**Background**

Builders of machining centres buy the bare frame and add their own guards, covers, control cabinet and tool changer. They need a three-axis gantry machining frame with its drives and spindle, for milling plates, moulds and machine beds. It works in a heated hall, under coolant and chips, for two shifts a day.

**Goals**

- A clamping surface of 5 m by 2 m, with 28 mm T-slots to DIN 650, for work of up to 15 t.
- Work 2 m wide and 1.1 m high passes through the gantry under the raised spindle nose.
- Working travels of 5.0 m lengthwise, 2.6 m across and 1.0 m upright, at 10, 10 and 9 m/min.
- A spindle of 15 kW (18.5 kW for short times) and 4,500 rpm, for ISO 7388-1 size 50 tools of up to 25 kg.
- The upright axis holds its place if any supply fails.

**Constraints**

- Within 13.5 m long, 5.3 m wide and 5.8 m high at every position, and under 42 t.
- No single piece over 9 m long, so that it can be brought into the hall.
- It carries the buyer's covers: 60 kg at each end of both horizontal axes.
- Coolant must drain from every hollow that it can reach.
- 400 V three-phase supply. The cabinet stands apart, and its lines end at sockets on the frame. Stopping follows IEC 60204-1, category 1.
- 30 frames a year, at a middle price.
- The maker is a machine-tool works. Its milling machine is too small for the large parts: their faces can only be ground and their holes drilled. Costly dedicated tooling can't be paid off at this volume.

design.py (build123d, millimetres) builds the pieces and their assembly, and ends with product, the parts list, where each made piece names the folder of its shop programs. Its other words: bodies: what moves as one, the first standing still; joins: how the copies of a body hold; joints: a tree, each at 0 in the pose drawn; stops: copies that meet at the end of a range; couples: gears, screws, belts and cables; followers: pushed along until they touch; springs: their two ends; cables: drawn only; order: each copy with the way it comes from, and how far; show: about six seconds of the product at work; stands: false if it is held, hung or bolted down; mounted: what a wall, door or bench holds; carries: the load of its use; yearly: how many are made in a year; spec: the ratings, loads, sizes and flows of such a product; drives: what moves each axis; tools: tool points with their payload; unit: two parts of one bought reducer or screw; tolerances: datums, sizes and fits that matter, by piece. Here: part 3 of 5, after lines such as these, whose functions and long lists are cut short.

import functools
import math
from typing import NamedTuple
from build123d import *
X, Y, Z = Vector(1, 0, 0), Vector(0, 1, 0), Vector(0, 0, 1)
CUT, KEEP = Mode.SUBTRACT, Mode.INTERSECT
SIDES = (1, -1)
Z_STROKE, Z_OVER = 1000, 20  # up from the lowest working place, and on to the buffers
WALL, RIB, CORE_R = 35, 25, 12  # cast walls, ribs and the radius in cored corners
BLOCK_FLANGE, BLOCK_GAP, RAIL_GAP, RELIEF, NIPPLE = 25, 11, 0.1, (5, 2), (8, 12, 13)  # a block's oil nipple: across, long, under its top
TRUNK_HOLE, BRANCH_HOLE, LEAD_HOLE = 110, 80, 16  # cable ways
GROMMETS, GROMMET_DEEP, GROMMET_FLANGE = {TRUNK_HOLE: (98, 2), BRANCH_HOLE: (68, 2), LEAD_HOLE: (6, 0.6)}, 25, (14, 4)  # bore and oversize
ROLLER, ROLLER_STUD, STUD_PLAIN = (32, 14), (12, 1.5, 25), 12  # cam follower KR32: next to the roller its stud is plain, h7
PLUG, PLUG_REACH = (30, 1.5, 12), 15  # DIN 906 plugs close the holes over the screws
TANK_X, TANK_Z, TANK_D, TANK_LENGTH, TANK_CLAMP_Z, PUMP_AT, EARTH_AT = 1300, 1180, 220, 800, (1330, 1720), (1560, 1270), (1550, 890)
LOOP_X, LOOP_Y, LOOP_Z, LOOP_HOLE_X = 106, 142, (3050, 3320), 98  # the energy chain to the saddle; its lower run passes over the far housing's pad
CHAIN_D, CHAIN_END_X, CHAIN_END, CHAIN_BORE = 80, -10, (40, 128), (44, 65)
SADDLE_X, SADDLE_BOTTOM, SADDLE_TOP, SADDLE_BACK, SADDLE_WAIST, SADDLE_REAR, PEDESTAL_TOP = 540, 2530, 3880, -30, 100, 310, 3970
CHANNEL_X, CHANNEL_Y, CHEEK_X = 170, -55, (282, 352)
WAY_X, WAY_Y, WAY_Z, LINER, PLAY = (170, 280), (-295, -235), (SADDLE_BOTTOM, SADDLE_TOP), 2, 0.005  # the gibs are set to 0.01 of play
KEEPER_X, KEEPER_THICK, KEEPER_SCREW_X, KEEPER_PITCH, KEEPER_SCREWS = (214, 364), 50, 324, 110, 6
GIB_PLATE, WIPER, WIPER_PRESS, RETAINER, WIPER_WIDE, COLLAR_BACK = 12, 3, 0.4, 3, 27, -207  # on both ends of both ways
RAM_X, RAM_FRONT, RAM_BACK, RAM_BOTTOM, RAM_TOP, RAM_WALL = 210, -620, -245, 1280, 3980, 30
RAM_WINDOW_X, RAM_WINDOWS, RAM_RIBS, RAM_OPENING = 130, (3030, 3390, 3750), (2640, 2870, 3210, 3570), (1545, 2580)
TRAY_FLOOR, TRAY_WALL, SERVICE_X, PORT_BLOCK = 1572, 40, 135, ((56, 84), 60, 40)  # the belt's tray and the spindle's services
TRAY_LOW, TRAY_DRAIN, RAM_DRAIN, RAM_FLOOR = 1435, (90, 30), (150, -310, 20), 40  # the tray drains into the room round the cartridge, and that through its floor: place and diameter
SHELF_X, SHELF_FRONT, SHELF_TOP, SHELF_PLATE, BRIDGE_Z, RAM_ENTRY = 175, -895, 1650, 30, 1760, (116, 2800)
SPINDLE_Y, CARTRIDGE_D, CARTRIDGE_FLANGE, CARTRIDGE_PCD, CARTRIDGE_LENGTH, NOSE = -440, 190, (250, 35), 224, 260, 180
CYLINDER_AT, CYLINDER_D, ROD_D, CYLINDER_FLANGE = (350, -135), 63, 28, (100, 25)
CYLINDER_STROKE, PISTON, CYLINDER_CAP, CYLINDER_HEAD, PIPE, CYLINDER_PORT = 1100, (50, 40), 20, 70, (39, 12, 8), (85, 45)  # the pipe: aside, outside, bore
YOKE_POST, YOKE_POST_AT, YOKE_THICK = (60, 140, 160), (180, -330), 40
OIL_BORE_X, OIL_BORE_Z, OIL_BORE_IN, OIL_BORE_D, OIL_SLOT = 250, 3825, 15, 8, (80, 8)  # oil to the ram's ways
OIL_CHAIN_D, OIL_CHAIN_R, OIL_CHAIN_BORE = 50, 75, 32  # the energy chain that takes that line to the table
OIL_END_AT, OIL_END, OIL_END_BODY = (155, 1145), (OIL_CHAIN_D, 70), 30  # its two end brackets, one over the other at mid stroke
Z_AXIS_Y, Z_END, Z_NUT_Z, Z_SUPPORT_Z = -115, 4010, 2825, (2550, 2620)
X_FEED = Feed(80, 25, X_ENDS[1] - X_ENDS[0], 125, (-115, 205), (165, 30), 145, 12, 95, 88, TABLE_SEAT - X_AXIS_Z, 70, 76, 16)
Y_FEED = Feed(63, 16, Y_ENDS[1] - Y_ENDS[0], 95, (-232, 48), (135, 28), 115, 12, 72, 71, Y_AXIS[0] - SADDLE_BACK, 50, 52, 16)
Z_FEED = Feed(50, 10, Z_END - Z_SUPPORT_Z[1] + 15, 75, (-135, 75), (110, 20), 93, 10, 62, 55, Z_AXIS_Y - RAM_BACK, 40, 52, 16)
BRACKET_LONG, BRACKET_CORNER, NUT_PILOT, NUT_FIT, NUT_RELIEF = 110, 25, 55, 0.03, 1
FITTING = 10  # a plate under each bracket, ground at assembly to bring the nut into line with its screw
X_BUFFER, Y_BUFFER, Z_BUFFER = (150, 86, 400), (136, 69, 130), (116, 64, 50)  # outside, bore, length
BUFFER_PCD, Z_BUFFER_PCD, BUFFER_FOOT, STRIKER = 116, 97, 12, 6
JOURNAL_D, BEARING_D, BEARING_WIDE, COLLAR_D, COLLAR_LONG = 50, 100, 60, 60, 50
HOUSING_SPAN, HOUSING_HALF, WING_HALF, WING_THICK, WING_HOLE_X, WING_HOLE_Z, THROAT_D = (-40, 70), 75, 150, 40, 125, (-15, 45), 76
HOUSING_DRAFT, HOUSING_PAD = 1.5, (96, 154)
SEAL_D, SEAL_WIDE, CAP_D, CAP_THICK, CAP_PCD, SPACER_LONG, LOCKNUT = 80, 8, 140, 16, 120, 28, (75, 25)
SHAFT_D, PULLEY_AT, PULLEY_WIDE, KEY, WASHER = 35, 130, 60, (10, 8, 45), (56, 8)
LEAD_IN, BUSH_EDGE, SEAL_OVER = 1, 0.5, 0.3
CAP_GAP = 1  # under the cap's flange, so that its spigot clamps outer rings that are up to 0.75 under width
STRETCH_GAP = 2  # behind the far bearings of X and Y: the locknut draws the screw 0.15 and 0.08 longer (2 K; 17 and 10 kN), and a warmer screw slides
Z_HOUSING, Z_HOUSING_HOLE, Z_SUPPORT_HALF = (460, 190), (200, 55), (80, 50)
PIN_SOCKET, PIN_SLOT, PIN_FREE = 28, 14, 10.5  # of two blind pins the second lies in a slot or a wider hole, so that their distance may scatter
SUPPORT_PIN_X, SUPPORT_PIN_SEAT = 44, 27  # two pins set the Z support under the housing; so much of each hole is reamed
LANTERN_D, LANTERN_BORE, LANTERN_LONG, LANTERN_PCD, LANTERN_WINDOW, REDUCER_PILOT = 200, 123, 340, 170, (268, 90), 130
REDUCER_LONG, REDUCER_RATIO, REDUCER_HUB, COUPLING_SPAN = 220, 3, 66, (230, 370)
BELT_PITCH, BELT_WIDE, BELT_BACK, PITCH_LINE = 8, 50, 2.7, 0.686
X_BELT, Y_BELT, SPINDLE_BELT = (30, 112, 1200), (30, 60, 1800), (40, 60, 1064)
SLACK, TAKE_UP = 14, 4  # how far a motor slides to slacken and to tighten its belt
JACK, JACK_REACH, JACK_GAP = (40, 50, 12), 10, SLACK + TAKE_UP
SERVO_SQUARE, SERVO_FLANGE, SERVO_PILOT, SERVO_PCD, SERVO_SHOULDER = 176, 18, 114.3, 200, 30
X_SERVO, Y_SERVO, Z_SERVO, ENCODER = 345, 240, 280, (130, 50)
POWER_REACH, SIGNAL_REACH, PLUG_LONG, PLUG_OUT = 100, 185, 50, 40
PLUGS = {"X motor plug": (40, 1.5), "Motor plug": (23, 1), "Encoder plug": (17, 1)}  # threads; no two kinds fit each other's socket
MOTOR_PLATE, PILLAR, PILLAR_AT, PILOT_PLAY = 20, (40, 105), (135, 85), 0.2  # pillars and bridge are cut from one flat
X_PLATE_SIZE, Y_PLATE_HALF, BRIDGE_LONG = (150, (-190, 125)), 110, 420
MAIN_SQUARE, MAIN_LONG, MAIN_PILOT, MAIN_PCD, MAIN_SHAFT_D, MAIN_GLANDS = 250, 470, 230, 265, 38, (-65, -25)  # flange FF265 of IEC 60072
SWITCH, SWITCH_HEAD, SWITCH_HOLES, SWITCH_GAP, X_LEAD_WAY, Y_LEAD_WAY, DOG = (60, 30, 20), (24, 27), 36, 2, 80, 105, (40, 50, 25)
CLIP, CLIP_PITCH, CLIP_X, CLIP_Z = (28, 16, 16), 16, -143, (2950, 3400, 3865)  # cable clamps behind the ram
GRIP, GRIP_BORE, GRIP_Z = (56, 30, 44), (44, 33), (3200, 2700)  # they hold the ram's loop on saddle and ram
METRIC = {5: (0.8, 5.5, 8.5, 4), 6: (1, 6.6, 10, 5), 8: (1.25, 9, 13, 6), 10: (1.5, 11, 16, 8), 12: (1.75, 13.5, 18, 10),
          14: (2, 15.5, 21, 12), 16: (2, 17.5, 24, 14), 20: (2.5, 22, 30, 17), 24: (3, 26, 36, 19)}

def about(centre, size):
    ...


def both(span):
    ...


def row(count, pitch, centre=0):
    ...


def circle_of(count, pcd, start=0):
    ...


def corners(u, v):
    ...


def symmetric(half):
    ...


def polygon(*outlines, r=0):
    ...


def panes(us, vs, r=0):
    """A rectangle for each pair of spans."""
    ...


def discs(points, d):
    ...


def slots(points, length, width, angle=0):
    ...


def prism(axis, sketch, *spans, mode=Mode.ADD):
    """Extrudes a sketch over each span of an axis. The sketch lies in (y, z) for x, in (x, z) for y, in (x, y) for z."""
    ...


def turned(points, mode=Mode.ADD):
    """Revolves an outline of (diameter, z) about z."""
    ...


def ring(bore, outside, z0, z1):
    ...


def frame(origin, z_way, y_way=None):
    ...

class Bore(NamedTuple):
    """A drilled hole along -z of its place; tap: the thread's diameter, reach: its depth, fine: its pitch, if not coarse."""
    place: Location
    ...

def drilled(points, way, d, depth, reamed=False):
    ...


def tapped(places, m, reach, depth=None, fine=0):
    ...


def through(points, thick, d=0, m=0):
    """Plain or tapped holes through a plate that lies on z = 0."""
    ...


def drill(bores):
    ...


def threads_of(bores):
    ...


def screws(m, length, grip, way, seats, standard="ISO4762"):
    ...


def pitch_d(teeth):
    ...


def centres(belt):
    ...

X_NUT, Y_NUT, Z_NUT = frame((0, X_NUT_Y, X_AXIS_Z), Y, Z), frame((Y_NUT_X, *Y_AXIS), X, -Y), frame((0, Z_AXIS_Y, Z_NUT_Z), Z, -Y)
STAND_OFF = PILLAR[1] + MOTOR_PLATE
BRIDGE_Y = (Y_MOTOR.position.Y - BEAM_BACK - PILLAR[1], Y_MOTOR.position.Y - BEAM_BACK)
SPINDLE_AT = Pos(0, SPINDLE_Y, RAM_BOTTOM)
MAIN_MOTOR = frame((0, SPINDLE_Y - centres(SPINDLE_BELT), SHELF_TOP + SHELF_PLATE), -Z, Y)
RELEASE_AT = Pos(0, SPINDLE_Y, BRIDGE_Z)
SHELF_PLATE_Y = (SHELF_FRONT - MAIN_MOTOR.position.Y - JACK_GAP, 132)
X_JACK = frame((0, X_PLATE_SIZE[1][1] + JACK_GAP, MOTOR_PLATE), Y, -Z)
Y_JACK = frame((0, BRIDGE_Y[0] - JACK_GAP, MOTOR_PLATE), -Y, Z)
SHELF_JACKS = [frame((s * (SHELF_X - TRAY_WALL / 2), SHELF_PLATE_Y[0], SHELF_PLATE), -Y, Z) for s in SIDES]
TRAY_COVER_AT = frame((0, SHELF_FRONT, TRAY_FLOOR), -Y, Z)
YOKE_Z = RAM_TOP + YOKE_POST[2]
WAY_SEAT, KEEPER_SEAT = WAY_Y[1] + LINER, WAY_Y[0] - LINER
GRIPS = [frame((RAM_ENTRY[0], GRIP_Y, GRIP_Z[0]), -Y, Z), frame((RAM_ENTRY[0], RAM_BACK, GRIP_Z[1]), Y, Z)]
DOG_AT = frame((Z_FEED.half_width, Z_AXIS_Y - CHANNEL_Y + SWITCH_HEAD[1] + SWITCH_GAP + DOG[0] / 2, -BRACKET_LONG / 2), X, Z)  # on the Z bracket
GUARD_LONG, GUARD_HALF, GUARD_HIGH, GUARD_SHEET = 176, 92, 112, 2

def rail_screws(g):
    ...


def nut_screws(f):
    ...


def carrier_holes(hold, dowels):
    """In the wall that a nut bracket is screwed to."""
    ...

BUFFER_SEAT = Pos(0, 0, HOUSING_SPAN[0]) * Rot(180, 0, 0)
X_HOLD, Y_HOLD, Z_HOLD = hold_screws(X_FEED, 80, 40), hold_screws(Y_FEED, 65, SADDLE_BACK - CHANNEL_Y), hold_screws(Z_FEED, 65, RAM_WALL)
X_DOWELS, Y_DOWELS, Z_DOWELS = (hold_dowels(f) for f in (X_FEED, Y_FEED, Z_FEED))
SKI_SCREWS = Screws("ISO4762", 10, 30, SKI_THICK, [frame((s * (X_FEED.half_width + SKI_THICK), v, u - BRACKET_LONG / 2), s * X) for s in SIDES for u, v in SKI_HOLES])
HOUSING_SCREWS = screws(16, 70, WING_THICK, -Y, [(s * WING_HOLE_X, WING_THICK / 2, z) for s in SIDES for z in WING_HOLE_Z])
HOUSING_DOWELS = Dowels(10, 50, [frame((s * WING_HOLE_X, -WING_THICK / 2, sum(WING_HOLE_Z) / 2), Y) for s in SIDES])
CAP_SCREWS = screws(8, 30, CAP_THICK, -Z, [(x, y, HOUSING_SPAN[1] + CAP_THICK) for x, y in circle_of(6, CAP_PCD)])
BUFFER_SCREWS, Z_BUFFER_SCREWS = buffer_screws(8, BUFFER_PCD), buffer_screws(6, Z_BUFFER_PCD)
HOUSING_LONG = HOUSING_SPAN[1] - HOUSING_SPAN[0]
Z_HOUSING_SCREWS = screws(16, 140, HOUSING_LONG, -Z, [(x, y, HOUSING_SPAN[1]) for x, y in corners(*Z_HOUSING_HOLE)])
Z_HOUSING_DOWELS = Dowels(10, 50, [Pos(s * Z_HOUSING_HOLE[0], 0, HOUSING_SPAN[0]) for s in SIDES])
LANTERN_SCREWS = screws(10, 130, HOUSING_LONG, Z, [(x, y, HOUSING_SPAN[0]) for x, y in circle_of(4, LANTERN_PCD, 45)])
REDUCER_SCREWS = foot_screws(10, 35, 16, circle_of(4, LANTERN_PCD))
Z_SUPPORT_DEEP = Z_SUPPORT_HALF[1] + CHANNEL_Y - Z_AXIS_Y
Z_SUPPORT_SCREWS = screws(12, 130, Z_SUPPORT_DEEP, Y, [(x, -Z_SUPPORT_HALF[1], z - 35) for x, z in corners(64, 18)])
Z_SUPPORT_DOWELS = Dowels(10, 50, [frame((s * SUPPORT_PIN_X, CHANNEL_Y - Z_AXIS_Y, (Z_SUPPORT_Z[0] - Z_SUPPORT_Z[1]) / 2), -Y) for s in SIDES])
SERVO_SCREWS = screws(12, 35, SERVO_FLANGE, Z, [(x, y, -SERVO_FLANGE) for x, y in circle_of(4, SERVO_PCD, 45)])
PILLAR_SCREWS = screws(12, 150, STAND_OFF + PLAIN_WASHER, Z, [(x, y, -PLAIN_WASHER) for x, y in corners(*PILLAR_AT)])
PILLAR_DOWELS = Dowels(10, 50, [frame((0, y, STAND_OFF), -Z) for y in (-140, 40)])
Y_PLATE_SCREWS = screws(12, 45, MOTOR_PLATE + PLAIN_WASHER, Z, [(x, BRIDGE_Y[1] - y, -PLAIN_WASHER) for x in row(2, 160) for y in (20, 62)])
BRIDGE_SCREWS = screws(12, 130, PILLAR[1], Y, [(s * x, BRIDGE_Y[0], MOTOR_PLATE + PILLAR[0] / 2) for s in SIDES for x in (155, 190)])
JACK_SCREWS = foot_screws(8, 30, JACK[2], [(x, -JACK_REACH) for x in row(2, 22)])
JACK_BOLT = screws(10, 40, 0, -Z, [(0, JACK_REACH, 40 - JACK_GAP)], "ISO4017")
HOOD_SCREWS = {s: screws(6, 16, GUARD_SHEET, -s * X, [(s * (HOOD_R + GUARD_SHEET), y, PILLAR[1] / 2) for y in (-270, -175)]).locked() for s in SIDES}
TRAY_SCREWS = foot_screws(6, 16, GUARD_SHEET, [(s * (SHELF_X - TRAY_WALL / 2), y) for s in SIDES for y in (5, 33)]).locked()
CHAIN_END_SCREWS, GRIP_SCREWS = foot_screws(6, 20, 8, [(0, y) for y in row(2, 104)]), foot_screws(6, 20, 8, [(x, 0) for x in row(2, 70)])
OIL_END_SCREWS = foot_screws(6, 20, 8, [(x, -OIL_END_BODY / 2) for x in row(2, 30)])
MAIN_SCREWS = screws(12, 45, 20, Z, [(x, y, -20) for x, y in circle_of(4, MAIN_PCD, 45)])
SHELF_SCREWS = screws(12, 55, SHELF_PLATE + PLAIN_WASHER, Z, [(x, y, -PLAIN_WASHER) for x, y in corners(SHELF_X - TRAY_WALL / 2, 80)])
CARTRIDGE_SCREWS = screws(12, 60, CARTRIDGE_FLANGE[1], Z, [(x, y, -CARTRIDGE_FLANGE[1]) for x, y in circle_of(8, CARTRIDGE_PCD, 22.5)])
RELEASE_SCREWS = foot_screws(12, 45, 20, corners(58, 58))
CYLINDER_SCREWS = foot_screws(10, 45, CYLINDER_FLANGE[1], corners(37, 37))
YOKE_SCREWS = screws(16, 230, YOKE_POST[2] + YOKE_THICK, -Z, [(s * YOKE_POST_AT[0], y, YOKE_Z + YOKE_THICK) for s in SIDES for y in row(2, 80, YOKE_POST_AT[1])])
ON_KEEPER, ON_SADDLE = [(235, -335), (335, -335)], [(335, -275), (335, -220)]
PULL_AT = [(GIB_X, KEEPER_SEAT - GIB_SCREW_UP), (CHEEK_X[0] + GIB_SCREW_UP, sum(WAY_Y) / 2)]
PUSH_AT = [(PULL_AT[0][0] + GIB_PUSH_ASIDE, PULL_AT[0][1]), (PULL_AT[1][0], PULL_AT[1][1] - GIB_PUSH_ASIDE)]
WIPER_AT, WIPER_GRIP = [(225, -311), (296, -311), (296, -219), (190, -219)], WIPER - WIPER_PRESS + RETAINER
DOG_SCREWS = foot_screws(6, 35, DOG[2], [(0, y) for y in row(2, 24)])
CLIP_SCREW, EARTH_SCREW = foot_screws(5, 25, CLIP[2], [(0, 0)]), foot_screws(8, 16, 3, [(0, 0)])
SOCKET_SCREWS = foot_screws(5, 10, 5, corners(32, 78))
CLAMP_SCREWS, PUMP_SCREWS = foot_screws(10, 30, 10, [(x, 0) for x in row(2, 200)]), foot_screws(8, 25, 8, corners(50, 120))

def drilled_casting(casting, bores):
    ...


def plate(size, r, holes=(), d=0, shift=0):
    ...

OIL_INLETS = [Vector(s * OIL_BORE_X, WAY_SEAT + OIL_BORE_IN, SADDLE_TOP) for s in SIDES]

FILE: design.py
def way_collar(gap, front, side, thick, holes):
    """A plate round the right way's three faces; turned over, it fits the left one."""
    x, y0, y1 = WAY_X[1] + gap, WAY_Y[0] - gap, WAY_Y[1] + gap
    outline = [(KEEPER_X[0], y0), (KEEPER_X[0], front), (side, front), (side, COLLAR_BACK), (WAY_X[0] + 2, COLLAR_BACK), (WAY_X[0] + 2, y1), (x, y1), (x, y0)]
    with BuildPart() as collar:
        prism("z", polygon(outline), (0, thick))
        drill(holes)
    return collar.part


OIL_AT = [tuple(OIL_INLETS[0])[:2]]
GIB_PLATE_HOLES = (through(ON_KEEPER + ON_SADDLE + PULL_AT + OIL_AT, GIB_PLATE, METRIC[8][1]) + through(PUSH_AT, GIB_PLATE, m=10) + through(WIPER_AT, GIB_PLATE, m=5))


def make_gib_plate():
    """A set screw pushes each gib in"""
    return way_collar(LINER, KEEPER_SEAT - KEEPER_THICK, CHEEK_X[1] - 7, GIB_PLATE, GIB_PLATE_HOLES)


def wiper_layer(gap, thick):
    holes = through(PULL_AT, thick, 14) + through(PUSH_AT, thick, METRIC[10][1]) + through(OIL_AT, thick, OIL_BORE_D) + through(WIPER_AT, thick, METRIC[5][1])
    return way_collar(gap, WAY_Y[0] - WIPER_WIDE, WAY_X[1] + WIPER_WIDE, thick, holes)


def make_way_wiper():
    """Its lip presses on the way all round"""
    return wiper_layer(-WIPER_PRESS, WIPER)


def make_wiper_retainer():
    return wiper_layer(1.5, RETAINER)


# ---------------------------------------------------------------- ram
RAM_WAY = (WAY_X[1] - PLAY, WAY_Y[0] + PLAY, WAY_Y[1] - PLAY)
RAM_SECTION = [(150, RAM_FRONT + 15), (150, RAM_FRONT), (RAM_X, RAM_FRONT), (RAM_X, RAM_WAY[1]), RAM_WAY[:2], RAM_WAY[::2], (WAY_X[0], RAM_WAY[2]), (WAY_X[0], RAM_BACK)]
RAM_HOLES = (CARTRIDGE_SCREWS.at(SPINDLE_AT).taps() + RELEASE_SCREWS.at(RELEASE_AT).taps(RAM_WALL) + SHELF_SCREWS.at(MAIN_MOTOR).taps()
             + carrier_holes(Z_HOLD.at(Z_NUT), Z_DOWELS.at(Z_NUT)) + YOKE_SCREWS.taps() + TRAY_SCREWS.at(TRAY_COVER_AT).taps() + GRIP_SCREWS.at(GRIPS[1]).taps()
             + drilled([(*RAM_DRAIN[:2], RAM_BOTTOM)], Z, RAM_DRAIN[2], RAM_FLOOR + 2))


def ram_casting():
    half, inside = RAM_X - RAM_WALL, (RAM_FRONT + 42, RAM_BACK - RAM_WALL)
    room, face = panes([about(0, 2 * half)], [inside], CORE_R), (RAM_FRONT, inside[0])
    shelf = [(SHELF_FRONT, SHELF_TOP), (RAM_FRONT + 20, SHELF_TOP), (RAM_FRONT + 20, 1400), (SHELF_FRONT + 60, 1500), (SHELF_FRONT, 1560)]
    tray = [(SHELF_FRONT, SHELF_TOP), (RAM_FRONT + 15, SHELF_TOP), (RAM_FRONT + 15, TRAY_LOW), (SHELF_FRONT + 75, 1522), (SHELF_FRONT + 25, TRAY_FLOOR), (SHELF_FRONT, TRAY_FLOOR)]
    spindle, sleeve_top = [(0, SPINDLE_Y)], RAM_BOTTOM + CARTRIDGE_LENGTH
    with BuildPart() as ram:
        prism("z", polygon(symmetric(RAM_SECTION)), (RAM_BOTTOM, RAM_TOP))
        prism("z", room, (RAM_BOTTOM + RAM_FLOOR, RAM_TOP - 45), mode=CUT)
        prism("z", room, about(sleeve_top - 15, 30), (BRIDGE_Z - RAM_WALL, BRIDGE_Z), *[about(z, 20) for z in RAM_RIBS])
        prism("z", room & panes([about(0, 2 * half)], [about(SPINDLE_Y, 20)]), (RAM_RIBS[1], RAM_TOP - 45))  # upright ribs behind the windows
        prism("z", room & panes([about(0, 20)], [(SPINDLE_Y, inside[1])]), (RAM_RIBS[1], RAM_TOP - 45))
        prism("z", discs(spindle, CARTRIDGE_D + 60), (RAM_BOTTOM, sleeve_top))
        prism("z", discs(spindle, CARTRIDGE_D), (RAM_BOTTOM, sleeve_top), mode=CUT)  # seat of the spindle cartridge
        prism("z", discs(spindle, 70), (sleeve_top, BRIDGE_Z), mode=CUT)
        prism("z", slots([(SERVICE_X, SPINDLE_Y)], 90, 30, 90), (BRIDGE_Z - RAM_WALL, BRIDGE_Z), mode=CUT)  # for the spindle's services
        prism("z", discs([(x, y + SPINDLE_Y) for x, y in corners(135, 115)], 50), (sleeve_top - 30, sleeve_top), mode=CUT)  # core prints
        prism("z", panes([about(0, 260)], [(inside[0] + 40, inside[1] - 25)], 40), (RAM_OPENING[1], RAM_TOP), mode=CUT)
        prism("x", polygon(shelf), about(0, 2 * SHELF_X))
        prism("x", polygon(tray), about(0, 2 * (SHELF_X - TRAY_WALL)), mode=CUT)
        prism("y", discs([(TRAY_DRAIN[0], TRAY_LOW + 10)], TRAY_DRAIN[1]), face, mode=CUT)  # drains the tray
        prism("y", panes([about(0, 2 * RAM_WINDOW_X)], [about(z, 210) for z in RAM_WINDOWS] + [RAM_OPENING], 30), face, mode=CUT)
        prism("y", slots([(0, Z_NUT_Z - BRACKET_LONG / 2)], 170, 90), face, mode=CUT)  # reaches the nut bracket's screws
        prism("x", discs([(SPINDLE_Y, z) for z in (1590, 3395)], 50), *both((half, RAM_X)), mode=CUT)
        prism("y", discs([RAM_ENTRY], BRANCH_HOLE), (inside[1], RAM_BACK), mode=CUT)  # cable way
    return ram.part


def make_ram():
    return drilled_casting(ram_casting(), RAM_HOLES)


YOKE_OUTLINE = symmetric([(225, -410), (410, -200), (410, -75), (290, -75), (290, -170), (215, -250)])
YOKE_HOLES = YOKE_SCREWS.at(Pos(0, 0, -YOKE_Z))._replace(grip=YOKE_THICK).clear() + drilled([(s * CYLINDER_AT[0], CYLINDER_AT[1], YOKE_THICK) for s in SIDES], -Z, 22, YOKE_THICK + 1)
POST_HOLES = drilled([(0, y, YOKE_POST[2]) for y in row(2, 80)], -Z, METRIC[16][1], YOKE_POST[2] + 1)


def make_yoke():
    """Hands the balance cylinders' push to the ram."""
    with BuildPart() as yoke:
        prism("z", polygon(YOKE_OUTLINE, r=25), (0, YOKE_THICK))
        drill(YOKE_HOLES)
    return yoke.part


def make_yoke_post():
    with BuildPart() as post:
        Box(*YOKE_POST, align=(Align.CENTER, Align.CENTER, Align.MIN))
        drill(POST_HOLES)
    return post.part


def make_tray_cover():
    """Shuts the front of the tray, through which the spindle's belt is put on"""
    high, inside = SHELF_TOP - TRAY_FLOOR - 1, SHELF_X - TRAY_WALL
    with BuildPart() as cover:
        prism("z", polygon(symmetric([(SHELF_X - 5, -10), (SHELF_X - 5, 48), (inside + 4, 48), (inside + 4, high)]), r=3), (0, GUARD_SHEET))
        prism("z", discs([tuple(p.position)[:2] for p in TRAY_SCREWS.places], 7), (0, GUARD_SHEET), mode=CUT)
    return cover.part


def slot_centres(slot_screws):
    return [(p.position.X, p.position.Y - (SLACK - TAKE_UP) / 2) for p in slot_screws.places]


def motor_plate(half, span, thick, pilot, slot_screws, bores):
    """A motor's seat, with slots to tension the belt. The motor lies at -z, the driven pulley at +y."""
    with BuildPart() as piece:
        prism("z", panes([(-half, half)], [span], 4), (0, thick))
        turned([(0, 0), (pilot + 2 * LEAD_IN, 0), (pilot, LEAD_IN), (pilot, thick), (0, thick)], CUT)
        prism("z", slots(slot_centres(slot_screws), METRIC[12][1] + SLACK + TAKE_UP, METRIC[12][1], 90), (0, thick), mode=CUT)
        drill(bores)
    return piece.part


SHELF_PLATE_TAPS, Y_PLATE_TAPS = JACK_SCREWS.at(*SHELF_JACKS).taps(), JACK_SCREWS.at(Y_JACK).taps()


def make_spindle_motor_plate():
    return motor_plate(SHELF_X, SHELF_PLATE_Y, SHELF_PLATE, MAIN_PILOT + PILOT_PLAY, SHELF_SCREWS, MAIN_SCREWS.taps(SHELF_PLATE) + SHELF_PLATE_TAPS)


def make_motor_plate():
    """The X motor's; it reaches down to the floor, so that no hand gets under it."""
    return motor_plate(*X_PLATE_SIZE, MOTOR_PLATE, SERVO_PILOT + PILOT_PLAY, PILLAR_SCREWS, SERVO_SCREWS.taps(MOTOR_PLATE))

def make_y_motor_plate():
    return motor_plate(Y_PLATE_HALF, (BRIDGE_Y[0] - JACK_GAP, Y_PLATE_HALF), MOTOR_PLATE, SERVO_PILOT + PILOT_PLAY, Y_PLATE_SCREWS, SERVO_SCREWS.taps(MOTOR_PLATE) + Y_PLATE_TAPS)


PILLAR_Y = (X_PLATE_SIZE[1][0], X_JACK.position.Y)
PILLAR_HOLES = (drilled([(0, s * PILLAR_AT[1], MOTOR_PLATE) for s in SIDES], Z, METRIC[12][1], PILLAR[1] + 1) + JACK_SCREWS.at(X_JACK).taps()
                + drilled([PILLAR_DOWELS.places[0].position], -Z, PILLAR_DOWELS.d, PIN_SOCKET, reamed=True)
                + drilled([PILLAR_DOWELS.places[1].position], -Z, PIN_FREE, PIN_SOCKET)
                + tapped([frame((PILLAR[0] / 2, p.position.Y + centres(X_BELT), STAND_OFF - p.position.Z), X) for p in HOOD_SCREWS[1].places], 6, PILLAR[0] + 2))


def make_pillar():
    """Two of them stand the X motor's plate off the bed. The hood's threads go through, so that one piece serves both sides"""
    with BuildPart() as pillar:
        prism("z", panes([about(0, PILLAR[0])], [PILLAR_Y]), (MOTOR_PLATE, STAND_OFF))
        drill(PILLAR_HOLES)
    return pillar.part


BRIDGE_HOLES = BRIDGE_SCREWS.clear() + Y_PLATE_SCREWS.taps()


def make_motor_bridge():
    """Spans the window in the beam's back and carries the Y motor's plate, so that all its screws are outside"""
    with BuildPart() as bridge:
        prism("z", panes([about(0, BRIDGE_LONG)], [BRIDGE_Y]), (MOTOR_PLATE, MOTOR_PLATE + PILLAR[0]))
        drill(BRIDGE_HOLES)
    return bridge.part


JACK_HOLES = JACK_SCREWS.clear() + through([(0, JACK_REACH)], JACK[2], m=JACK_BOLT.m)


def make_jack_plate():
    """Its bolt tensions a belt while the motor plate's screws are slack"""
    return drilled_casting(plate(JACK, 4), JACK_HOLES)


# ---------------------------------------------------------------- screw ends and nut brackets
def bearing_bore():
    """Seal seat, throat and bearing seat of a housing."""
    z0, z1 = HOUSING_SPAN
    return [(0, z0), (SEAL_D + 2 * LEAD_IN, z0), (SEAL_D, z0 + LEAD_IN), (SEAL_D, z0 + SEAL_WIDE), (THROAT_D, z0 + SEAL_WIDE), (THROAT_D, 0), (BEARING_D, 0),
            (BEARING_D, z1 - LEAD_IN), (BEARING_D + 2 * LEAD_IN, z1), (0, z1)]


WING_ROOT = 88
HOUSING_HOLES = HOUSING_SCREWS.clear() + HOUSING_DOWELS.loose(WING_THICK) + CAP_SCREWS.taps() + BUFFER_SCREWS.at(BUFFER_SEAT).taps()


def housing_blank(stock=0):
    """The bearing housing as moulded, parted across the middle."""
    h, w = HOUSING_HALF, WING_THICK / 2 + 4
    half = [(h - 25, -h), (h, 25 - h), (h, -w), (WING_HALF, -w), (WING_HALF, w), (h, w), (h, h - 25), (h - 25, h)]
    outline = Pos(0, 0, sum(HOUSING_SPAN) / 2) * polygon(symmetric(half), r=8)
    with BuildPart() as blank:
        extrude(outline, HOUSING_LONG / 2 + stock, both=True, taper=HOUSING_DRAFT)
    return blank.part


def make_bearing_housing():
    with BuildPart() as housing:
        add(housing_blank())
        prism("z", panes(both((WING_ROOT, WING_HALF + 5)), both((WING_THICK / 2, WING_THICK))), HOUSING_SPAN, mode=CUT)
        turned(bearing_bore(), CUT)
        drill(HOUSING_HOLES)
    return housing.part


Z_HOUSING_HOLES = (Z_HOUSING_SCREWS.clear() + CAP_SCREWS.taps() + LANTERN_SCREWS.clear() + Z_BUFFER_SCREWS.at(BUFFER_SEAT).taps()
                   + drilled([Z_HOUSING_DOWELS.places[0].position], Z, Z_HOUSING_DOWELS.d, PIN_SOCKET, reamed=True))
PIN_SLOT_X = Z_HOUSING_DOWELS.places[1].position.X


def make_z_housing():
    with BuildPart() as housing:
        prism("z", panes([about(0, Z_HOUSING[0])], [about(0, Z_HOUSING[1])]), HOUSING_SPAN)
        turned(bearing_bore(), CUT)
        drill(Z_HOUSING_HOLES)
        prism("z", slots([(PIN_SLOT_X, 0)], PIN_SLOT, Z_HOUSING_DOWELS.d), (HOUSING_SPAN[0], HOUSING_SPAN[0] + PIN_SOCKET), mode=CUT)
    return housing.part


SUPPORT_BEARING, SUPPORT_SEAT, SUPPORT_FLOAT, SUPPORT_THROAT = (25, 52, 15), 31, 1, 45  # bearing 6205
SUPPORT_HIGH = Z_SUPPORT_Z[1] - Z_SUPPORT_Z[0]
SUPPORT_PIN_WAYS = [Bore(p * Pos(0, 0, Z_SUPPORT_DEEP), METRIC[Z_SUPPORT_SCREWS.m][1], Z_SUPPORT_DEEP - SUPPORT_PIN_SEAT) for p in Z_SUPPORT_DOWELS.places]  # for reamer and drift
SUPPORT_PIN_SEATS = [Bore(p * Pos(0, 0, SUPPORT_PIN_SEAT), Z_SUPPORT_DOWELS.d, SUPPORT_PIN_SEAT + 2, reamed=True) for p in Z_SUPPORT_DOWELS.places]


def make_z_support():
    """Steadies the Z screw's lower end, which is free to grow"""
    seat = SUPPORT_BEARING[1]
    with BuildPart() as support:
        prism("z", panes([about(0, 2 * Z_SUPPORT_HALF[0])], [(-Z_SUPPORT_HALF[1], CHANNEL_Y - Z_AXIS_Y)]), (-SUPPORT_HIGH, 0))
        turned([(0, 0), (seat + 2 * LEAD_IN, 0), (seat, -LEAD_IN), (seat, -SUPPORT_SEAT), (SUPPORT_THROAT, -SUPPORT_SEAT), (SUPPORT_THROAT, -SUPPORT_HIGH), (0, -SUPPORT_HIGH)], CUT)
        drill(Z_SUPPORT_SCREWS.clear() + SUPPORT_PIN_WAYS + SUPPORT_PIN_SEATS + Z_BUFFER_SCREWS.taps())
    return support.part


def bracket_outline(f):
    return symmetric([(f.half_width - BRACKET_CORNER, -f.far), (f.half_width, BRACKET_CORNER - f.far), (f.half_width, f.rise - FITTING)])


def nut_taps(f):
    """The X bracket's are drilled through: it is held by them on the mill"""
    return [b._replace(depth=BRACKET_LONG + 1) for b in nut_screws(f).taps()] if f is X_FEED else nut_screws(f).taps()


def foot_holes(hold, dowels):
    return hold.taps() + dowels._replace(places=[p * Pos(0, 0, -FITTING / 2) for p in dowels.places]).fixed(dowels.length / 2 - FITTING / 2 + 2)


X_BRACKET_HOLES, Y_BRACKET_HOLES = foot_holes(X_HOLD, X_DOWELS) + SKI_SCREWS.taps(), foot_holes(Y_HOLD, Y_DOWELS)
Z_BRACKET_HOLES = foot_holes(Z_HOLD, Z_DOWELS) + DOG_SCREWS.at(DOG_AT).taps()


def nut_bracket(f, bores):
    """The nut is a slip fit in its pilot. Origin: the middle of the face that the nut's flange bears on"""
    pilot, relief = f.nut_d, f.nut_d + NUT_RELIEF
    with BuildPart() as bracket:
        prism("z", polygon(bracket_outline(f)), (-BRACKET_LONG, 0))
        turned([(0, 0), (pilot + 2 * LEAD_IN, 0), (pilot, -LEAD_IN), (pilot, -NUT_PILOT), (relief, -NUT_PILOT), (relief, -BRACKET_LONG), (0, -BRACKET_LONG)], CUT)
        drill(nut_taps(f) + bores)
    return bracket.part


def fitting_holes(f):
    return through(corners(f.hold_x, f.hold_pitch / 2) + [(s * f.hold_x, 0) for s in SIDES], FITTING, METRIC[f.hold][1])


def fitting_plate(f):
    with BuildPart() as piece:
        Box(2 * f.half_width, BRACKET_LONG, FITTING, align=(Align.CENTER, Align.CENTER, Align.MIN))
        drill(fitting_holes(f))
    return piece.part


def make_x_fitting_plate():
    return fitting_plate(X_FEED)


def make_y_fitting_plate():
    return fitting_plate(Y_FEED)


def make_z_fitting_plate():
    return fitting_plate(Z_FEED)


def make_x_nut_bracket():
    return nut_bracket(X_FEED, X_BRACKET_HOLES)


def make_y_nut_bracket():
    return nut_bracket(Y_FEED, Y_BRACKET_HOLES)


def make_z_nut_bracket():
    return nut_bracket(Z_FEED, Z_BRACKET_HOLES)


def make_switch_dog():
    """Passes before the Z limit switches"""
    with BuildPart() as dog:
        Box(*DOG, align=(Align.CENTER, Align.CENTER, Align.MIN))
        drill(DOG_SCREWS.clear())
    return dog.part


CAP_SPIGOT, CAP_RIM, CAP_SEAT, CAP_TOP = BEARING_D - 0.04, CAP_D - 0.05, HOUSING_SPAN[1] + CAP_GAP, HOUSING_SPAN[1] + CAP_THICK


def make_bearing_cap():
    c = LEAD_IN
    with BuildPart() as cap:
        turned([(THROAT_D, BEARING_WIDE), (CAP_SPIGOT - 2 * c, BEARING_WIDE), (CAP_SPIGOT, BEARING_WIDE + c), (CAP_SPIGOT, CAP_SEAT), (CAP_RIM, CAP_SEAT),
                (CAP_RIM, CAP_TOP - c), (CAP_RIM - 2 * c, CAP_TOP), (SEAL_D + 2 * c, CAP_TOP), (SEAL_D, CAP_TOP - c), (SEAL_D, CAP_TOP - SEAL_WIDE), (THROAT_D, CAP_TOP - SEAL_WIDE)])
        drill(CAP_SCREWS.clear())
    return cap.part


def bush(bore, outside, length):
    c = BUSH_EDGE
    with BuildPart() as piece:
        turned([(bore, 0), (outside - 2 * c, 0), (outside, c), (outside, length - c), (outside - 2 * c, length), (bore, length)])
    return piece.part


SPACER_BORE = JOURNAL_D + 0.05


def make_bearing_spacer():
    return bush(SPACER_BORE, COLLAR_D, SPACER_LONG)


def make_shaft_washer():
    return bush(METRIC[12][1], *WASHER)


LANTERN_FOOT, LANTERN_HEAD = 28, 14
LANTERN_HOLES = LANTERN_SCREWS.at(Pos(0, 0, -HOUSING_SPAN[1])).taps() + REDUCER_SCREWS.at(Pos(0, 0, LANTERN_LONG)).taps()


def make_lantern():
    """Stands over the Z coupling; the bearing cap centres it, and it centres the reducer."""
    c, top = LEAD_IN, LANTERN_LONG
    with BuildPart() as lantern:
        turned([(CAP_D + 2 * c, 0), (LANTERN_D - 2 * c, 0), (LANTERN_D, c), (LANTERN_D, top - c), (LANTERN_D - 2 * c, top), (REDUCER_PILOT + 2 * c, top), (REDUCER_PILOT, top - c),
                (REDUCER_PILOT, top - LANTERN_HEAD), (LANTERN_BORE, top - LANTERN_HEAD), (LANTERN_BORE, LANTERN_FOOT), (CAP_D, LANTERN_FOOT), (CAP_D, c)])
        prism("y", discs([(0, LANTERN_WINDOW[0])], LANTERN_WINDOW[1]), (0, LANTERN_D), mode=CUT)  # reaches the coupling's upper screw
        drill(LANTERN_HOLES)
    return lantern.part


# ---------------------------------------------------------------- bought units
def rail_section(g, play=0):
    w, h = g.width / 2 + play, g.rail_height + play
    return polygon(symmetric([(w, 0), (w, 14), (w - 7, 20), (w - 7, h - 19), (w, h - 12), (w, h - 4), (w - 4, h)]))


def make_rail(g):
    heads = [(0, p.position.Z) for p in rail_screws(g).places]
    with BuildPart() as rail:
        prism("z", rail_section(g), about(0, g.length - RAIL_GAP))
        prism("y", discs(heads, METRIC[g.screw][2] + 2), (g.grip, g.rail_height), mode=CUT)
        prism("y", discs(heads, METRIC[g.screw][1]), (0, g.grip), mode=CUT)
    return rail.part


def block_taps(g):
    return tapped([frame((x, g.height, z), Y) for x, z in corners(g.holes[0] / 2, g.holes[1] / 2)], g.screw, BLOCK_FLANGE, BLOCK_FLANGE + 1)


def make_block(g):
    body, flange = g.holes[0] / 2 - 11, g.block_width / 2
    with BuildPart() as block:
        prism("z", polygon(symmetric([(body, BLOCK_GAP), (body, g.height - BLOCK_FLANGE), (flange, g.height - BLOCK_FLANGE), (flange, g.height)])), about(0, g.block_length - 70))
        prism("z", panes([about(0, 2 * body - 2)], [(BLOCK_GAP, g.height - 3)]), about(0, g.block_length))  # return caps and wipers
        prism("z", discs([(0, g.height - NIPPLE[2])], NIPPLE[0]), (0, g.block_length / 2 + NIPPLE[1]))
        prism("z", rail_section(g, 0.03), about(0, g.block_length), mode=CUT)
        drill(block_taps(g))
    return block.part


def keyway(d, z0):
    """DIN 6885 A keyway along +z from z0, on the shaft's +y side."""
    prism("y", slots([(0, z0 + PULLEY_WIDE / 2)], KEY[2], KEY[0], 90), (d / 2 - 5, d), mode=CUT)


def end_tap(z):
    return tapped([Pos(0, 0, z)], 12, 28)


LOCK_AT = BEARING_WIDE + SPACER_LONG
SCREW_TIP = PULLEY_AT + PULLEY_WIDE - 1


def make_ball_screw(f):
    """Origin: the shoulder at its driven end. The ball track is"""
    neck = [(JOURNAL_D, 0), (COLLAR_D, 0), (COLLAR_D, -COLLAR_LONG), (f.d, -COLLAR_LONG)]
    tip = COUPLING_SPAN[0] + 60 if f is Z_FEED else SCREW_TIP
    if f is Z_FEED:
        far = [(f.d, 20 - f.span), (31, 20 - f.span), (31, -f.span), (SUPPORT_BEARING[0], -f.span), (SUPPORT_BEARING[0], -f.span - 18), (0, -f.span - 18)]
    else:
        far = [(d, -f.span - z) for d, z in [*[(d, z - STRETCH_GAP) for d, z in neck[::-1]], (JOURNAL_D, PULLEY_AT - 10), (0, PULLEY_AT - 10)]]
    with BuildPart() as screw:
        turned([(0, tip), (SHAFT_D, tip), (SHAFT_D, PULLEY_AT), (JOURNAL_D, PULLEY_AT), *neck, *far])
        if f is not Z_FEED:
            keyway(SHAFT_D, PULLEY_AT)
            drill(end_tap(tip))
    return screw.part


def screw_threads(f):
    lock = [(LOCK_AT - 2, PULLEY_AT)] + ([] if f is Z_FEED else [(-f.span - LOCK_AT + 2, -f.span - PULLEY_AT + 10)])
    return [{"male": True, "d": JOURNAL_D, "pitch": 1.5, "from": [0, 0, a], "to": [0, 0, b]} for a, b in lock] + ([] if f is Z_FEED else threads_of(end_tap(SCREW_TIP)))


def make_ball_nut(f):
    with BuildPart() as nut:
        turned(ring(f.d + 0.06, f.nut_d - NUT_FIT, *f.nut_span))
        turned(ring(f.nut_d - NUT_FIT, f.flange[0], 0, f.flange[1]))
        drill(nut_screws(f).clear())
    return nut.part


def revolved(points):
    with BuildPart() as piece:
        turned(points)
    return piece.part


def race(play=0):
    """Where the rings of a thrust set meet."""
    rows = [about(z, 12 + play) for z in row(3, BEARING_WIDE / 3, BEARING_WIDE / 2)]
    low, high = 72 + play, 88 + play
    return [(low, 0), *[p for a, b in rows for p in ((low, a), (high, a), (high, b), (low, b))], (low, BEARING_WIDE)]


def make_locknut():
    with BuildPart() as nut:
        turned(ring(JOURNAL_D, LOCKNUT[0], 0, LOCKNUT[1]))
        with Locations((0, 0, LOCKNUT[1] / 2)), PolarLocations(LOCKNUT[0] / 2, 4):
            Box(6, 7, LOCKNUT[1], mode=CUT)
    return nut.part


def make_buffer(size, screw_set, stages=1):
    outside, bore, length = size
    waists = [p for k in range(1, stages) for p in ((outside, length * k / stages - 20), (outside - 16, length * k / stages), (outside, length * k / stages + 20))]
    with BuildPart() as buffer:
        turned([(bore, 0), (outside, 0), *waists, (outside, length - 8), (outside - 8, length), (bore, length)])
        prism("z", discs([tuple(p.position)[:2] for p in screw_set.places], METRIC[screw_set.m][2] + 2), (BUFFER_FOOT, length), mode=CUT)
        drill(screw_set.clear())
    return buffer.part


def make_striker():
    """The steel face of a Z buffer, which spreads the nut's blow."""
    with BuildPart() as striker:
        turned(ring(COLLAR_D + 2, Z_BUFFER[0], Z_BUFFER[2] - STRIKER, Z_BUFFER[2]))
        prism("z", discs([tuple(p.position)[:2] for p in Z_BUFFER_SCREWS.places], METRIC[Z_BUFFER_SCREWS.m][2] + 2), (0, Z_BUFFER[2]), mode=CUT)
    return striker.part


def make_cam_follower():
    (d, wide), (m, _, stud) = ROLLER, ROLLER_STUD
    return revolved([(0, -stud), (m, -stud), (m, 0), (21, 0), (21, 1), (d, 1), (d, 1 + wide), (0, 1 + wide)])


def make_hole_cap():
    """Its thread is tapered, and tightens with its top just under the table's."""
    with BuildPart() as cap:
        turned(ring(0, PLUG[0], -PLUG[2], 0))
        with BuildSketch():
            RegularPolygon(17 / 2, 6, major_radius=False)
        extrude(amount=-6, mode=CUT)
    return cap.part


def pulley_rim(teeth, z0, flange=0):
    """Teeth of 8 mm pitch. Only a motor's pulley has flanges, so that the belt slides onto the driven one."""
    outside = pitch_d(teeth) - 2 * PITCH_LINE
    with BuildPart() as rim:
        with BuildSketch(Plane.XY.offset(z0 + flange)):
            Circle(outside / 2)
            with PolarLocations(outside / 2, teeth):
                Rectangle(6.4, 4.6, mode=CUT)
        extrude(amount=PULLEY_WIDE - 2 * flange)
        if flange:
            prism("z", discs([(0, 0)], outside + 9), (z0, z0 + flange), (z0 + PULLEY_WIDE - flange, z0 + PULLEY_WIDE))
    return rim.part


def keyed_bore(d, span):
    prism("z", discs([(0, 0)], d), span, mode=CUT)
    prism("z", panes([about(0, KEY[0])], [(0, d / 2 + 3.3)]), span, mode=CUT)


def make_pulley(teeth, flange=0, bore=SHAFT_D):
    with BuildPart() as pulley:
        add(pulley_rim(teeth, 0, flange))
        keyed_bore(bore, (0, PULLEY_WIDE))
    return pulley.part


def make_belt(belt):
    """Origin: the large pulley."""
    small, large = (pitch_d(teeth) / 2 - PITCH_LINE for teeth in belt[:2])
    gap = centres(belt)
    lean = math.asin((large - small) / gap)
    with BuildPart() as piece:
        with BuildSketch():
            for more, mode in ((BELT_BACK, Mode.ADD), (0, CUT)):
                a, b = (Vector(r * math.cos(lean), y - r * math.sin(lean)) for r, y in ((large + more, 0), (small + more, -gap)))
                c, d = Vector(-b.X, b.Y), Vector(-a.X, a.Y)
                with BuildLine():
                    Line(a, b)
                    ThreePointArc(b, (0, -gap - small - more), c)
                    Line(c, d)
                    ThreePointArc(d, (0, large + more), a)
                make_face(mode=mode)
        extrude(amount=BELT_WIDE)
    return piece.part


def make_key():
    with BuildPart() as key:
        prism("y", slots([(0, PULLEY_WIDE / 2)], KEY[2], KEY[0], 90), (-5, KEY[1] - 5))
    return key.part


def socket(plug, z, root, reach):
    prism("y", discs([(0, z)], PLUGS[plug][0]), (root, reach))


def socket_thread(plug, z, reach, male=True):
    return [{"male": male, "d": PLUGS[plug][0], "pitch": PLUGS[plug][1], "from": [0, reach - 10, z], "to": [0, reach, z]}]


def make_servo(length, plug="Motor plug"):
    """Origin: the flange's face; the shaft stands out at +z."""
    with BuildPart() as case:
        prism("z", panes([about(0, SERVO_SQUARE)], [about(0, SERVO_SQUARE)], 12), (-SERVO_FLANGE, 0))
        with BuildSketch(Plane.XY.offset(-length)):
            RegularPolygon(SERVO_SQUARE / 2 - 4, 8, major_radius=False, rotation=22.5)
        extrude(amount=length - SERVO_FLANGE)
        prism("z", discs([(0, 0)], SERVO_PILOT - 0.03), (0, 5))
        socket(plug, 40 - length, 60, POWER_REACH)
        prism("z", discs([(0, 0)], 42.06), (-length, 5), mode=CUT)
        drill(SERVO_SCREWS.clear())
    return case.part


def make_encoder():
    d, high = ENCODER
    with BuildPart() as cap:
        turned([(0, 0), (d + 20, 0), (d + 20, -high + 12), (d, -high), (0, -high)])
        socket("Encoder plug", -high / 2 + 3, 50, SIGNAL_REACH)
    return cap.part


MOTOR_TIP = SERVO_SHOULDER + PULLEY_WIDE - 1


def make_rotor(length, d=SHAFT_D):
    with BuildPart() as shaft:
        turned([(0, 0.5 - length), (42, 0.5 - length), (42, SERVO_SHOULDER), (d, SERVO_SHOULDER), (d, MOTOR_TIP), (0, MOTOR_TIP)])
        keyway(d, SERVO_SHOULDER)
        drill(end_tap(MOTOR_TIP))
    return shaft.part


def make_plug(kind):
    """An angled plug, screwed on along -y; its cable leaves at +z."""
    d = PLUGS[kind][0]
    with BuildPart() as plug:
        prism("y", discs([(0, 0)], d + 9), (-10, PLUG_LONG + d / 2 + 4))
        prism("z", discs([(0, PLUG_LONG)], d + 3), (0, PLUG_OUT))
        prism("y", discs([(0, 0)], d), (-10, 0), mode=CUT)
    return plug.part


def make_spindle_motor():
    half, top = MAIN_SQUARE / 2, -MAIN_LONG
    with BuildPart() as case:
        prism("z", panes([(-half, half)], [(-half, half)], 8), (top + 70, 0))
        prism("x", polygon([(-half, top + 70), (half, top + 70), (half, top), (-half + 50, top), (-half, top + 45)]), (-half, half))  # fan cowl
        prism("z", panes(both((half - 44, half)), both((half - 44, half))), (top, -20), mode=CUT)
        prism("z", panes([(-half - 50, -10)], [(-65, 65)], 8), (top - 30, top + 160))  # terminal box
        prism("y", discs([(x, top + 100) for x in MAIN_GLANDS], 30), (60, half + 12))
        prism("z", discs([(0, 0)], MAIN_PILOT - 0.03), (0, 5))
        prism("z", discs([(0, 0)], 42.06), (-300, 5), mode=CUT)
        drill(MAIN_SCREWS.clear())
    return case.part


REDUCER_TAPS = SERVO_SCREWS.at(Pos(0, 0, REDUCER_LONG) * Rot(180, 0, 0)).taps()
REDUCER_SPLIT = REDUCER_LONG - 100


def make_reducer_case():
    top = REDUCER_LONG
    with BuildPart() as case:
        turned([(70, -10), (REDUCER_PILOT - 0.03, -10), (REDUCER_PILOT - 0.03, 0), (LANTERN_D, 0), (LANTERN_D, 16), (148, 16), (148, top), (SERVO_PILOT, top), (SERVO_PILOT, top - 7), (70, top - 7)])
        with BuildSketch(Plane.XY.offset(top - 30)):
            SlotOverall(SERVO_PCD + 34, 44, rotation=45)
            SlotOverall(SERVO_PCD + 34, 44, rotation=-45)
            Circle(65, mode=CUT)
        extrude(amount=30)
        drill(REDUCER_SCREWS.clear() + REDUCER_TAPS)
    return case.part


def make_reducer_input():
    """The sun pinion's hub rides on the motor's shaft and runs clear of the case, so that no third bearing binds it. Origin and keyway as on that shaft"""
    with BuildPart() as hub:
        prism("z", discs([(0, 0)], REDUCER_HUB), (SERVO_SHOULDER, REDUCER_LONG - REDUCER_SPLIT))
        keyed_bore(SHAFT_D, (SERVO_SHOULDER, MOTOR_TIP + 3))
    return hub.part


COUPLING_D, SLIT = 94, 2
COUPLING_SCREWS = screws(10, 35, 15, -Y, [(33, 14, z) for z in (COUPLING_SPAN[0] + 28, COUPLING_SPAN[1] - 28)])


def make_coupling():
    """Two slit hubs that clamp, with a disc pack between them."""
    z0, z1 = COUPLING_SPAN
    low, high = about((z0 + z1) / 2, 28)
    with BuildPart() as coupling:
        turned([(SHAFT_D, z0), (COUPLING_D, z0), (COUPLING_D, low), (80, low), (80, high), (COUPLING_D, high), (COUPLING_D, z1), (40, z1), (40, high - 14), (SHAFT_D, high - 14)])
        prism("z", panes([(0, COUPLING_D)], [about(0, SLIT)]), (z0, low), (high, z1), mode=CUT)
        prism("y", discs([(p.position.X, p.position.Z) for p in COUPLING_SCREWS.places], 18), (14, COUPLING_D), mode=CUT)
        drill(COUPLING_SCREWS._replace(grip=13).clear() + COUPLING_SCREWS.taps(22))
    return coupling.part


def make_cartridge():
    """The block on its top has the ports of the cooling jacket and the air purge, and the lead of the spindle's own encoder."""
    d, (flange, thick) = CARTRIDGE_D - 0.02, CARTRIDGE_FLANGE
    with BuildPart() as case:
        turned([(100.06, 30 - NOSE), (180, 30 - NOSE), (200, 50 - NOSE), (200, -thick), (flange, -thick), (flange, 0), (d, 0), (d, CARTRIDGE_LENGTH), (100.06, CARTRIDGE_LENGTH)])
        prism("z", panes([PORT_BLOCK[0]], [about(0, PORT_BLOCK[1])]), (CARTRIDGE_LENGTH, CARTRIDGE_LENGTH + PORT_BLOCK[2]))
        drill(CARTRIDGE_SCREWS.clear())
    return case.part


SPINDLE_PULLEY = SHELF_TOP + SHELF_PLATE - SERVO_SHOULDER - PULLEY_WIDE - RAM_BOTTOM
NOSE_TAPS = tapped([frame((x, y, -NOSE), -Z) for x, y in circle_of(4, 101.6, 45)], 16, 20, 24)  # for face mills


def make_spindle():
    """Nose and taper for ISO 7388-1 size 50 holders, whose slots end 35.5 and 37.7 from the axis; with its pulley and the drawbar's end."""
    with BuildPart() as shaft:
        turned([(69.85, -NOSE), (128.57, -NOSE), (128.57, 29.5 - NOSE), (100, 29.5 - NOSE), (100, 400), (40, 400), (40, 440), (0, 440), (0, 101.8 - NOSE), (40.16, 101.8 - NOSE)])
        prism("z", panes([(-62, -36), (38.2, 62)], [about(0, 25.4)]), (-NOSE - 12.5, -NOSE))
        drill(NOSE_TAPS)
        add(pulley_rim(SPINDLE_BELT[1], SPINDLE_PULLEY))
    return shaft.part


def footed(foot, screw_set, *bodies):
    """A bought unit on a rectangular foot, with boxes or round bodies on it."""
    with BuildPart() as unit:
        prism("z", panes([about(0, foot[0])], [about(0, foot[1])], 4), (0, screw_set.grip))
        for sketch, span in bodies:
            prism("z", sketch, span)
        drill(screw_set.clear())
    return unit.part


def make_release_cylinder():
    return footed((140, 140), RELEASE_SCREWS, (discs([(0, 0)], 125), (20, 170)), (discs([(0, 0)], 24), (170, 200)), (discs([(0, 0)], 40), (-35, 0)))


CHAMBER = CYLINDER_STROKE + PISTON[1]


def make_balance_barrel():
    """The oil comes in at the head, through a hose-burst valve, and goes down the pipe to under the piston. The rod's side breathes."""
    (aside, pipe, bore), (port, high), feed = PIPE, CYLINDER_PORT, -CHAMBER - CYLINDER_CAP / 2
    with BuildPart() as barrel:
        add(footed((CYLINDER_FLANGE[0],) * 2, CYLINDER_SCREWS, (discs([(0, 0)], CYLINDER_D), (-CHAMBER - CYLINDER_CAP, 0)), (discs([(0, 0)], 80), (0, CYLINDER_HEAD))))
        prism("z", discs([(0, aside)], pipe), (feed, high))
        prism("z", slots([(0, aside / 2)], aside + 16, 16, 90), about(feed, CYLINDER_CAP))
        prism("y", discs([(0, high)], 28), (25, port))  # burst valve
        prism("y", discs([(0, high)], 12), (-52, -25))  # breather
        turned([(0, feed), (bore, feed), (bore, -CHAMBER), (PISTON[0], -CHAMBER), (PISTON[0], 0), (ROD_D + 0.06, 0), (ROD_D + 0.06, CYLINDER_HEAD), (0, CYLINDER_HEAD)], CUT)
        prism("z", discs([(0, aside)], bore), (feed, high), mode=CUT)
        prism("y", discs([(0, feed)], bore + 1), (-5, aside + 5), mode=CUT)
        prism("y", discs([(0, high)], bore + 1), (aside - 5, port), mode=CUT)
        prism("z", discs([(0, -20)], 4), (0, high), mode=CUT)
        prism("y", discs([(0, high)], 5), (-52, -17), mode=CUT)
    return barrel.part


ROD_SHOULDER = YOKE_Z - SADDLE_TOP
ROD_TIP = ROD_SHOULDER + YOKE_THICK + 28


def make_balance_rod():
    """With the ram on either buffer, the piston is still 30 from the barrel's end. Its seals are"""
    foot, piston = (CYLINDER_STROKE - Z_STROKE) / 2 - CHAMBER, PISTON[0] - 0.06
    return revolved([(0, foot), (piston, foot), (piston, foot + PISTON[1]), (ROD_D, foot + PISTON[1]), (ROD_D, ROD_SHOULDER - 40), (60, ROD_SHOULDER - 30), (60, ROD_SHOULDER), (20, ROD_SHOULDER), (20, ROD_TIP), (0, ROD_TIP)])


TANK_NECK, SAFETY_BLOCK = 50, (90, 80, 130)


def make_accumulator():
    with BuildPart() as tank:
        Cylinder(TANK_D / 2, TANK_LENGTH, align=(Align.CENTER, Align.CENTER, Align.MIN))
        fillet(tank.edges().filter_by(GeomType.CIRCLE), 90)
        prism("z", discs([(0, 0)], 36), (-TANK_NECK, TANK_LENGTH + 40))
    return tank.part


def neck_thread(male):
    return [{"male": male, "d": 36, "pitch": 2, "from": [0, 0, -TANK_NECK], "to": [0, 0, 20 - TANK_NECK]}]


def make_safety_block():
    """Screwed on the accumulator's neck, with shut-off lever, dump screw, relief valve and gauge. Origin: as the accumulator's."""
    (wide, deep, high), top = SAFETY_BLOCK, 20 - TANK_NECK
    middle = top - high / 2
    with BuildPart() as block:
        prism("z", panes([about(0, wide)], [about(0, deep)], 3), (top - high, top))
        prism("z", discs([(0, 0)], 36), (-TANK_NECK, top), mode=CUT)
        prism("x", discs([(0, middle)], 24), (-wide / 2 - 24, 0))
        prism("x", slots([(0, middle - 55)], 140, 20, 90), (-wide / 2 - 24, -wide / 2 - 18))  # shut-off lever
        prism("y", discs([(0, top - 35)], 14), (0, deep / 2 + 15))
        prism("y", discs([(0, top - 35)], 63), (deep / 2 + 15, deep / 2 + 43))  # gauge
        prism("y", discs([(0, top - high + 22)], 26), (0, deep / 2 + 30))  # dump screw
        prism("z", discs([(0, 0)], 34), (top - high - 60, middle))  # relief valve
    return block.part


TANK_RISE = TANK_D / 2 + 25


def make_tank_clamp():
    with BuildPart() as clamp:
        add(footed((230, 40), CLAMP_SCREWS))
        prism("y", polygon([(-60, 5), (60, 5), (60, TANK_RISE), (-60, TANK_RISE)]), about(0, 30))
        prism("y", discs([(0, TANK_RISE)], TANK_D + 6), about(0, 30))
        prism("y", discs([(0, TANK_RISE)], TANK_D), about(0, 40), mode=CUT)
    return clamp.part


def make_socket():
    return footed((78, 172), SOCKET_SCREWS, (panes([about(0, 46)], [about(0, 130)], 4), (-25, 35)))


def make_grommet(hole):
    """A rubber bush that is pushed into a cable way from +z."""
    (bore, over), (wider, thick) = GROMMETS[hole], GROMMET_FLANGE
    return revolved([(bore, -GROMMET_DEEP), (hole + over, -GROMMET_DEEP), (hole + over, 0), (hole + wider, 0), (hole + wider, thick), (bore, thick)])


def make_clip():
    with BuildPart() as clip:
        add(footed(CLIP, CLIP_SCREW))
        prism("y", discs([(x, SWITCH[2] / 2) for x in row(2, CLIP_PITCH)], 5), about(0, CLIP[1]), mode=CUT)
    return clip.part


def make_chain_end():
    """The energy chain's end bracket, with a strain relief that grips every line."""
    rise = LOOP_Y - SADDLE_WAIST
    with BuildPart() as end:
        add(footed(CHAIN_END, CHAIN_END_SCREWS, (panes([about(0, CHAIN_END[0])], [about(0, CHAIN_D)]), (0, rise + CHAIN_D / 2))))
        prism("x", panes([about(0, CHAIN_BORE[0])], [about(rise, CHAIN_BORE[1])]), about(0, CHAIN_END[0]), mode=CUT)
    return end.part

def make_oil_chain_end():
    """An end bracket of the table's chain, with an opening for the oil line. The chain leaves at +y."""
    body = (OIL_END[1] / 2 - OIL_END_BODY, OIL_END[1] / 2)
    with BuildPart() as end:
        add(footed(OIL_END, OIL_END_SCREWS, (panes([about(0, OIL_CHAIN_D)], [body]), (0, OIL_CHAIN_D))))
        prism("y", panes([about(0, OIL_CHAIN_BORE)], [about(OIL_CHAIN_D / 2, OIL_CHAIN_BORE)]), body, mode=CUT)
    return end.part


def make_loop_grip():
    with BuildPart() as grip:
        add(footed((GRIP[0] + 28, GRIP[1]), GRIP_SCREWS, (panes([about(0, GRIP[0])], [about(0, GRIP[1])]), (0, GRIP[2]))))
        prism("y", panes([about(0, GRIP_BORE[0])], [about(GRIP[2] / 2, GRIP_BORE[1])]), about(0, GRIP[1]), mode=CUT)
    return grip.part


LUG_BARREL = (16, 25)  # from the screw, and high


def make_earth_lug():
    return footed((16, 42), EARTH_SCREW, (discs([(0, LUG_BARREL[0])], 9), (0, LUG_BARREL[1])))


@functools.cache
def make_screw(standard, m, length):
    head, key = METRIC[m][2:]
    with BuildPart() as screw:
        tip = [(m, 0.6 - length), (m - 1.2, -length), (0, -length)]
        if standard == "ISO4017":
            turned([(0, 0), (m, 0), *tip])
            with BuildSketch():
                RegularPolygon(head / 2, 6, major_radius=False)
            extrude(amount=0.625 * m)
            return screw.part
        top = {"ISO4762": [(0, m), (head, m), (head, 0), (m, 0)], "ISO10642": [(0, 0), (2.24 * m, 0), (m, -0.62 * m)], "ISO4026": [(0, 0), (m, 0)],
               "ISO7380": [(0, 0.55 * m), (0.7 * m, 0.55 * m), (1.6 * m, 0.22 * m), (1.75 * m, 0.08 * m), (1.75 * m, 0), (m, 0)]}[standard]
        turned(top + tip)
        with BuildSketch(Plane.XY.offset(top[0][1])):
            RegularPolygon((key if standard == "ISO4762" else m / 2) / 2, 6, major_radius=False)
        extrude(amount=-0.5 * m, mode=CUT)
    return screw.part


def make_nut(m, across, high):
    with BuildPart() as nut:
        with BuildSketch():
            RegularPolygon(across / 2, 6, major_radius=False)
            Circle(m / 2, mode=CUT)
        extrude(amount=high)
    return nut.part


def make_dowel(d, length):
    return revolved([(0, 0), (0.8 * d, 0), (d, d / 10), (d, length - d / 10), (0.8 * d, length), (0, length)])


# ---------------------------------------------------------------- where each copy stands, in the order of assembly
places, bodies, joins = {}, {"frame": []}, []
AFAR = 5000  # from clear of the whole machine


def put(piece, body, *where):
    """Notes the copies of a piece and the body that carries them; gives their names."""
    first = len(places.setdefault(piece, [])) + 1
    places[piece] += where
    names = [f"{piece}-{k}" for k in range(first, first + len(where))]
    bodies.setdefault(body, []).extend(names)
    return names


def out(place):
    """The way that a place's z points."""
    return Vector(*(round(v, 6) for v in (place * Pos(0, 0, 1)).position - place.position))


def step(names, *moves):
    """moves: from the copies' place outward; two in one line are one move."""
    if len(moves) == 2 and moves[0].get_angle(moves[1]) < 0.01:
        moves = [moves[0] + moves[1]]
    if len(moves) == 1:
        return {"put": names, "from": moves[0].normalized(), "travel": moves[0].length}
    return {"put": names, "path": list(moves)} if moves else {"put": names}
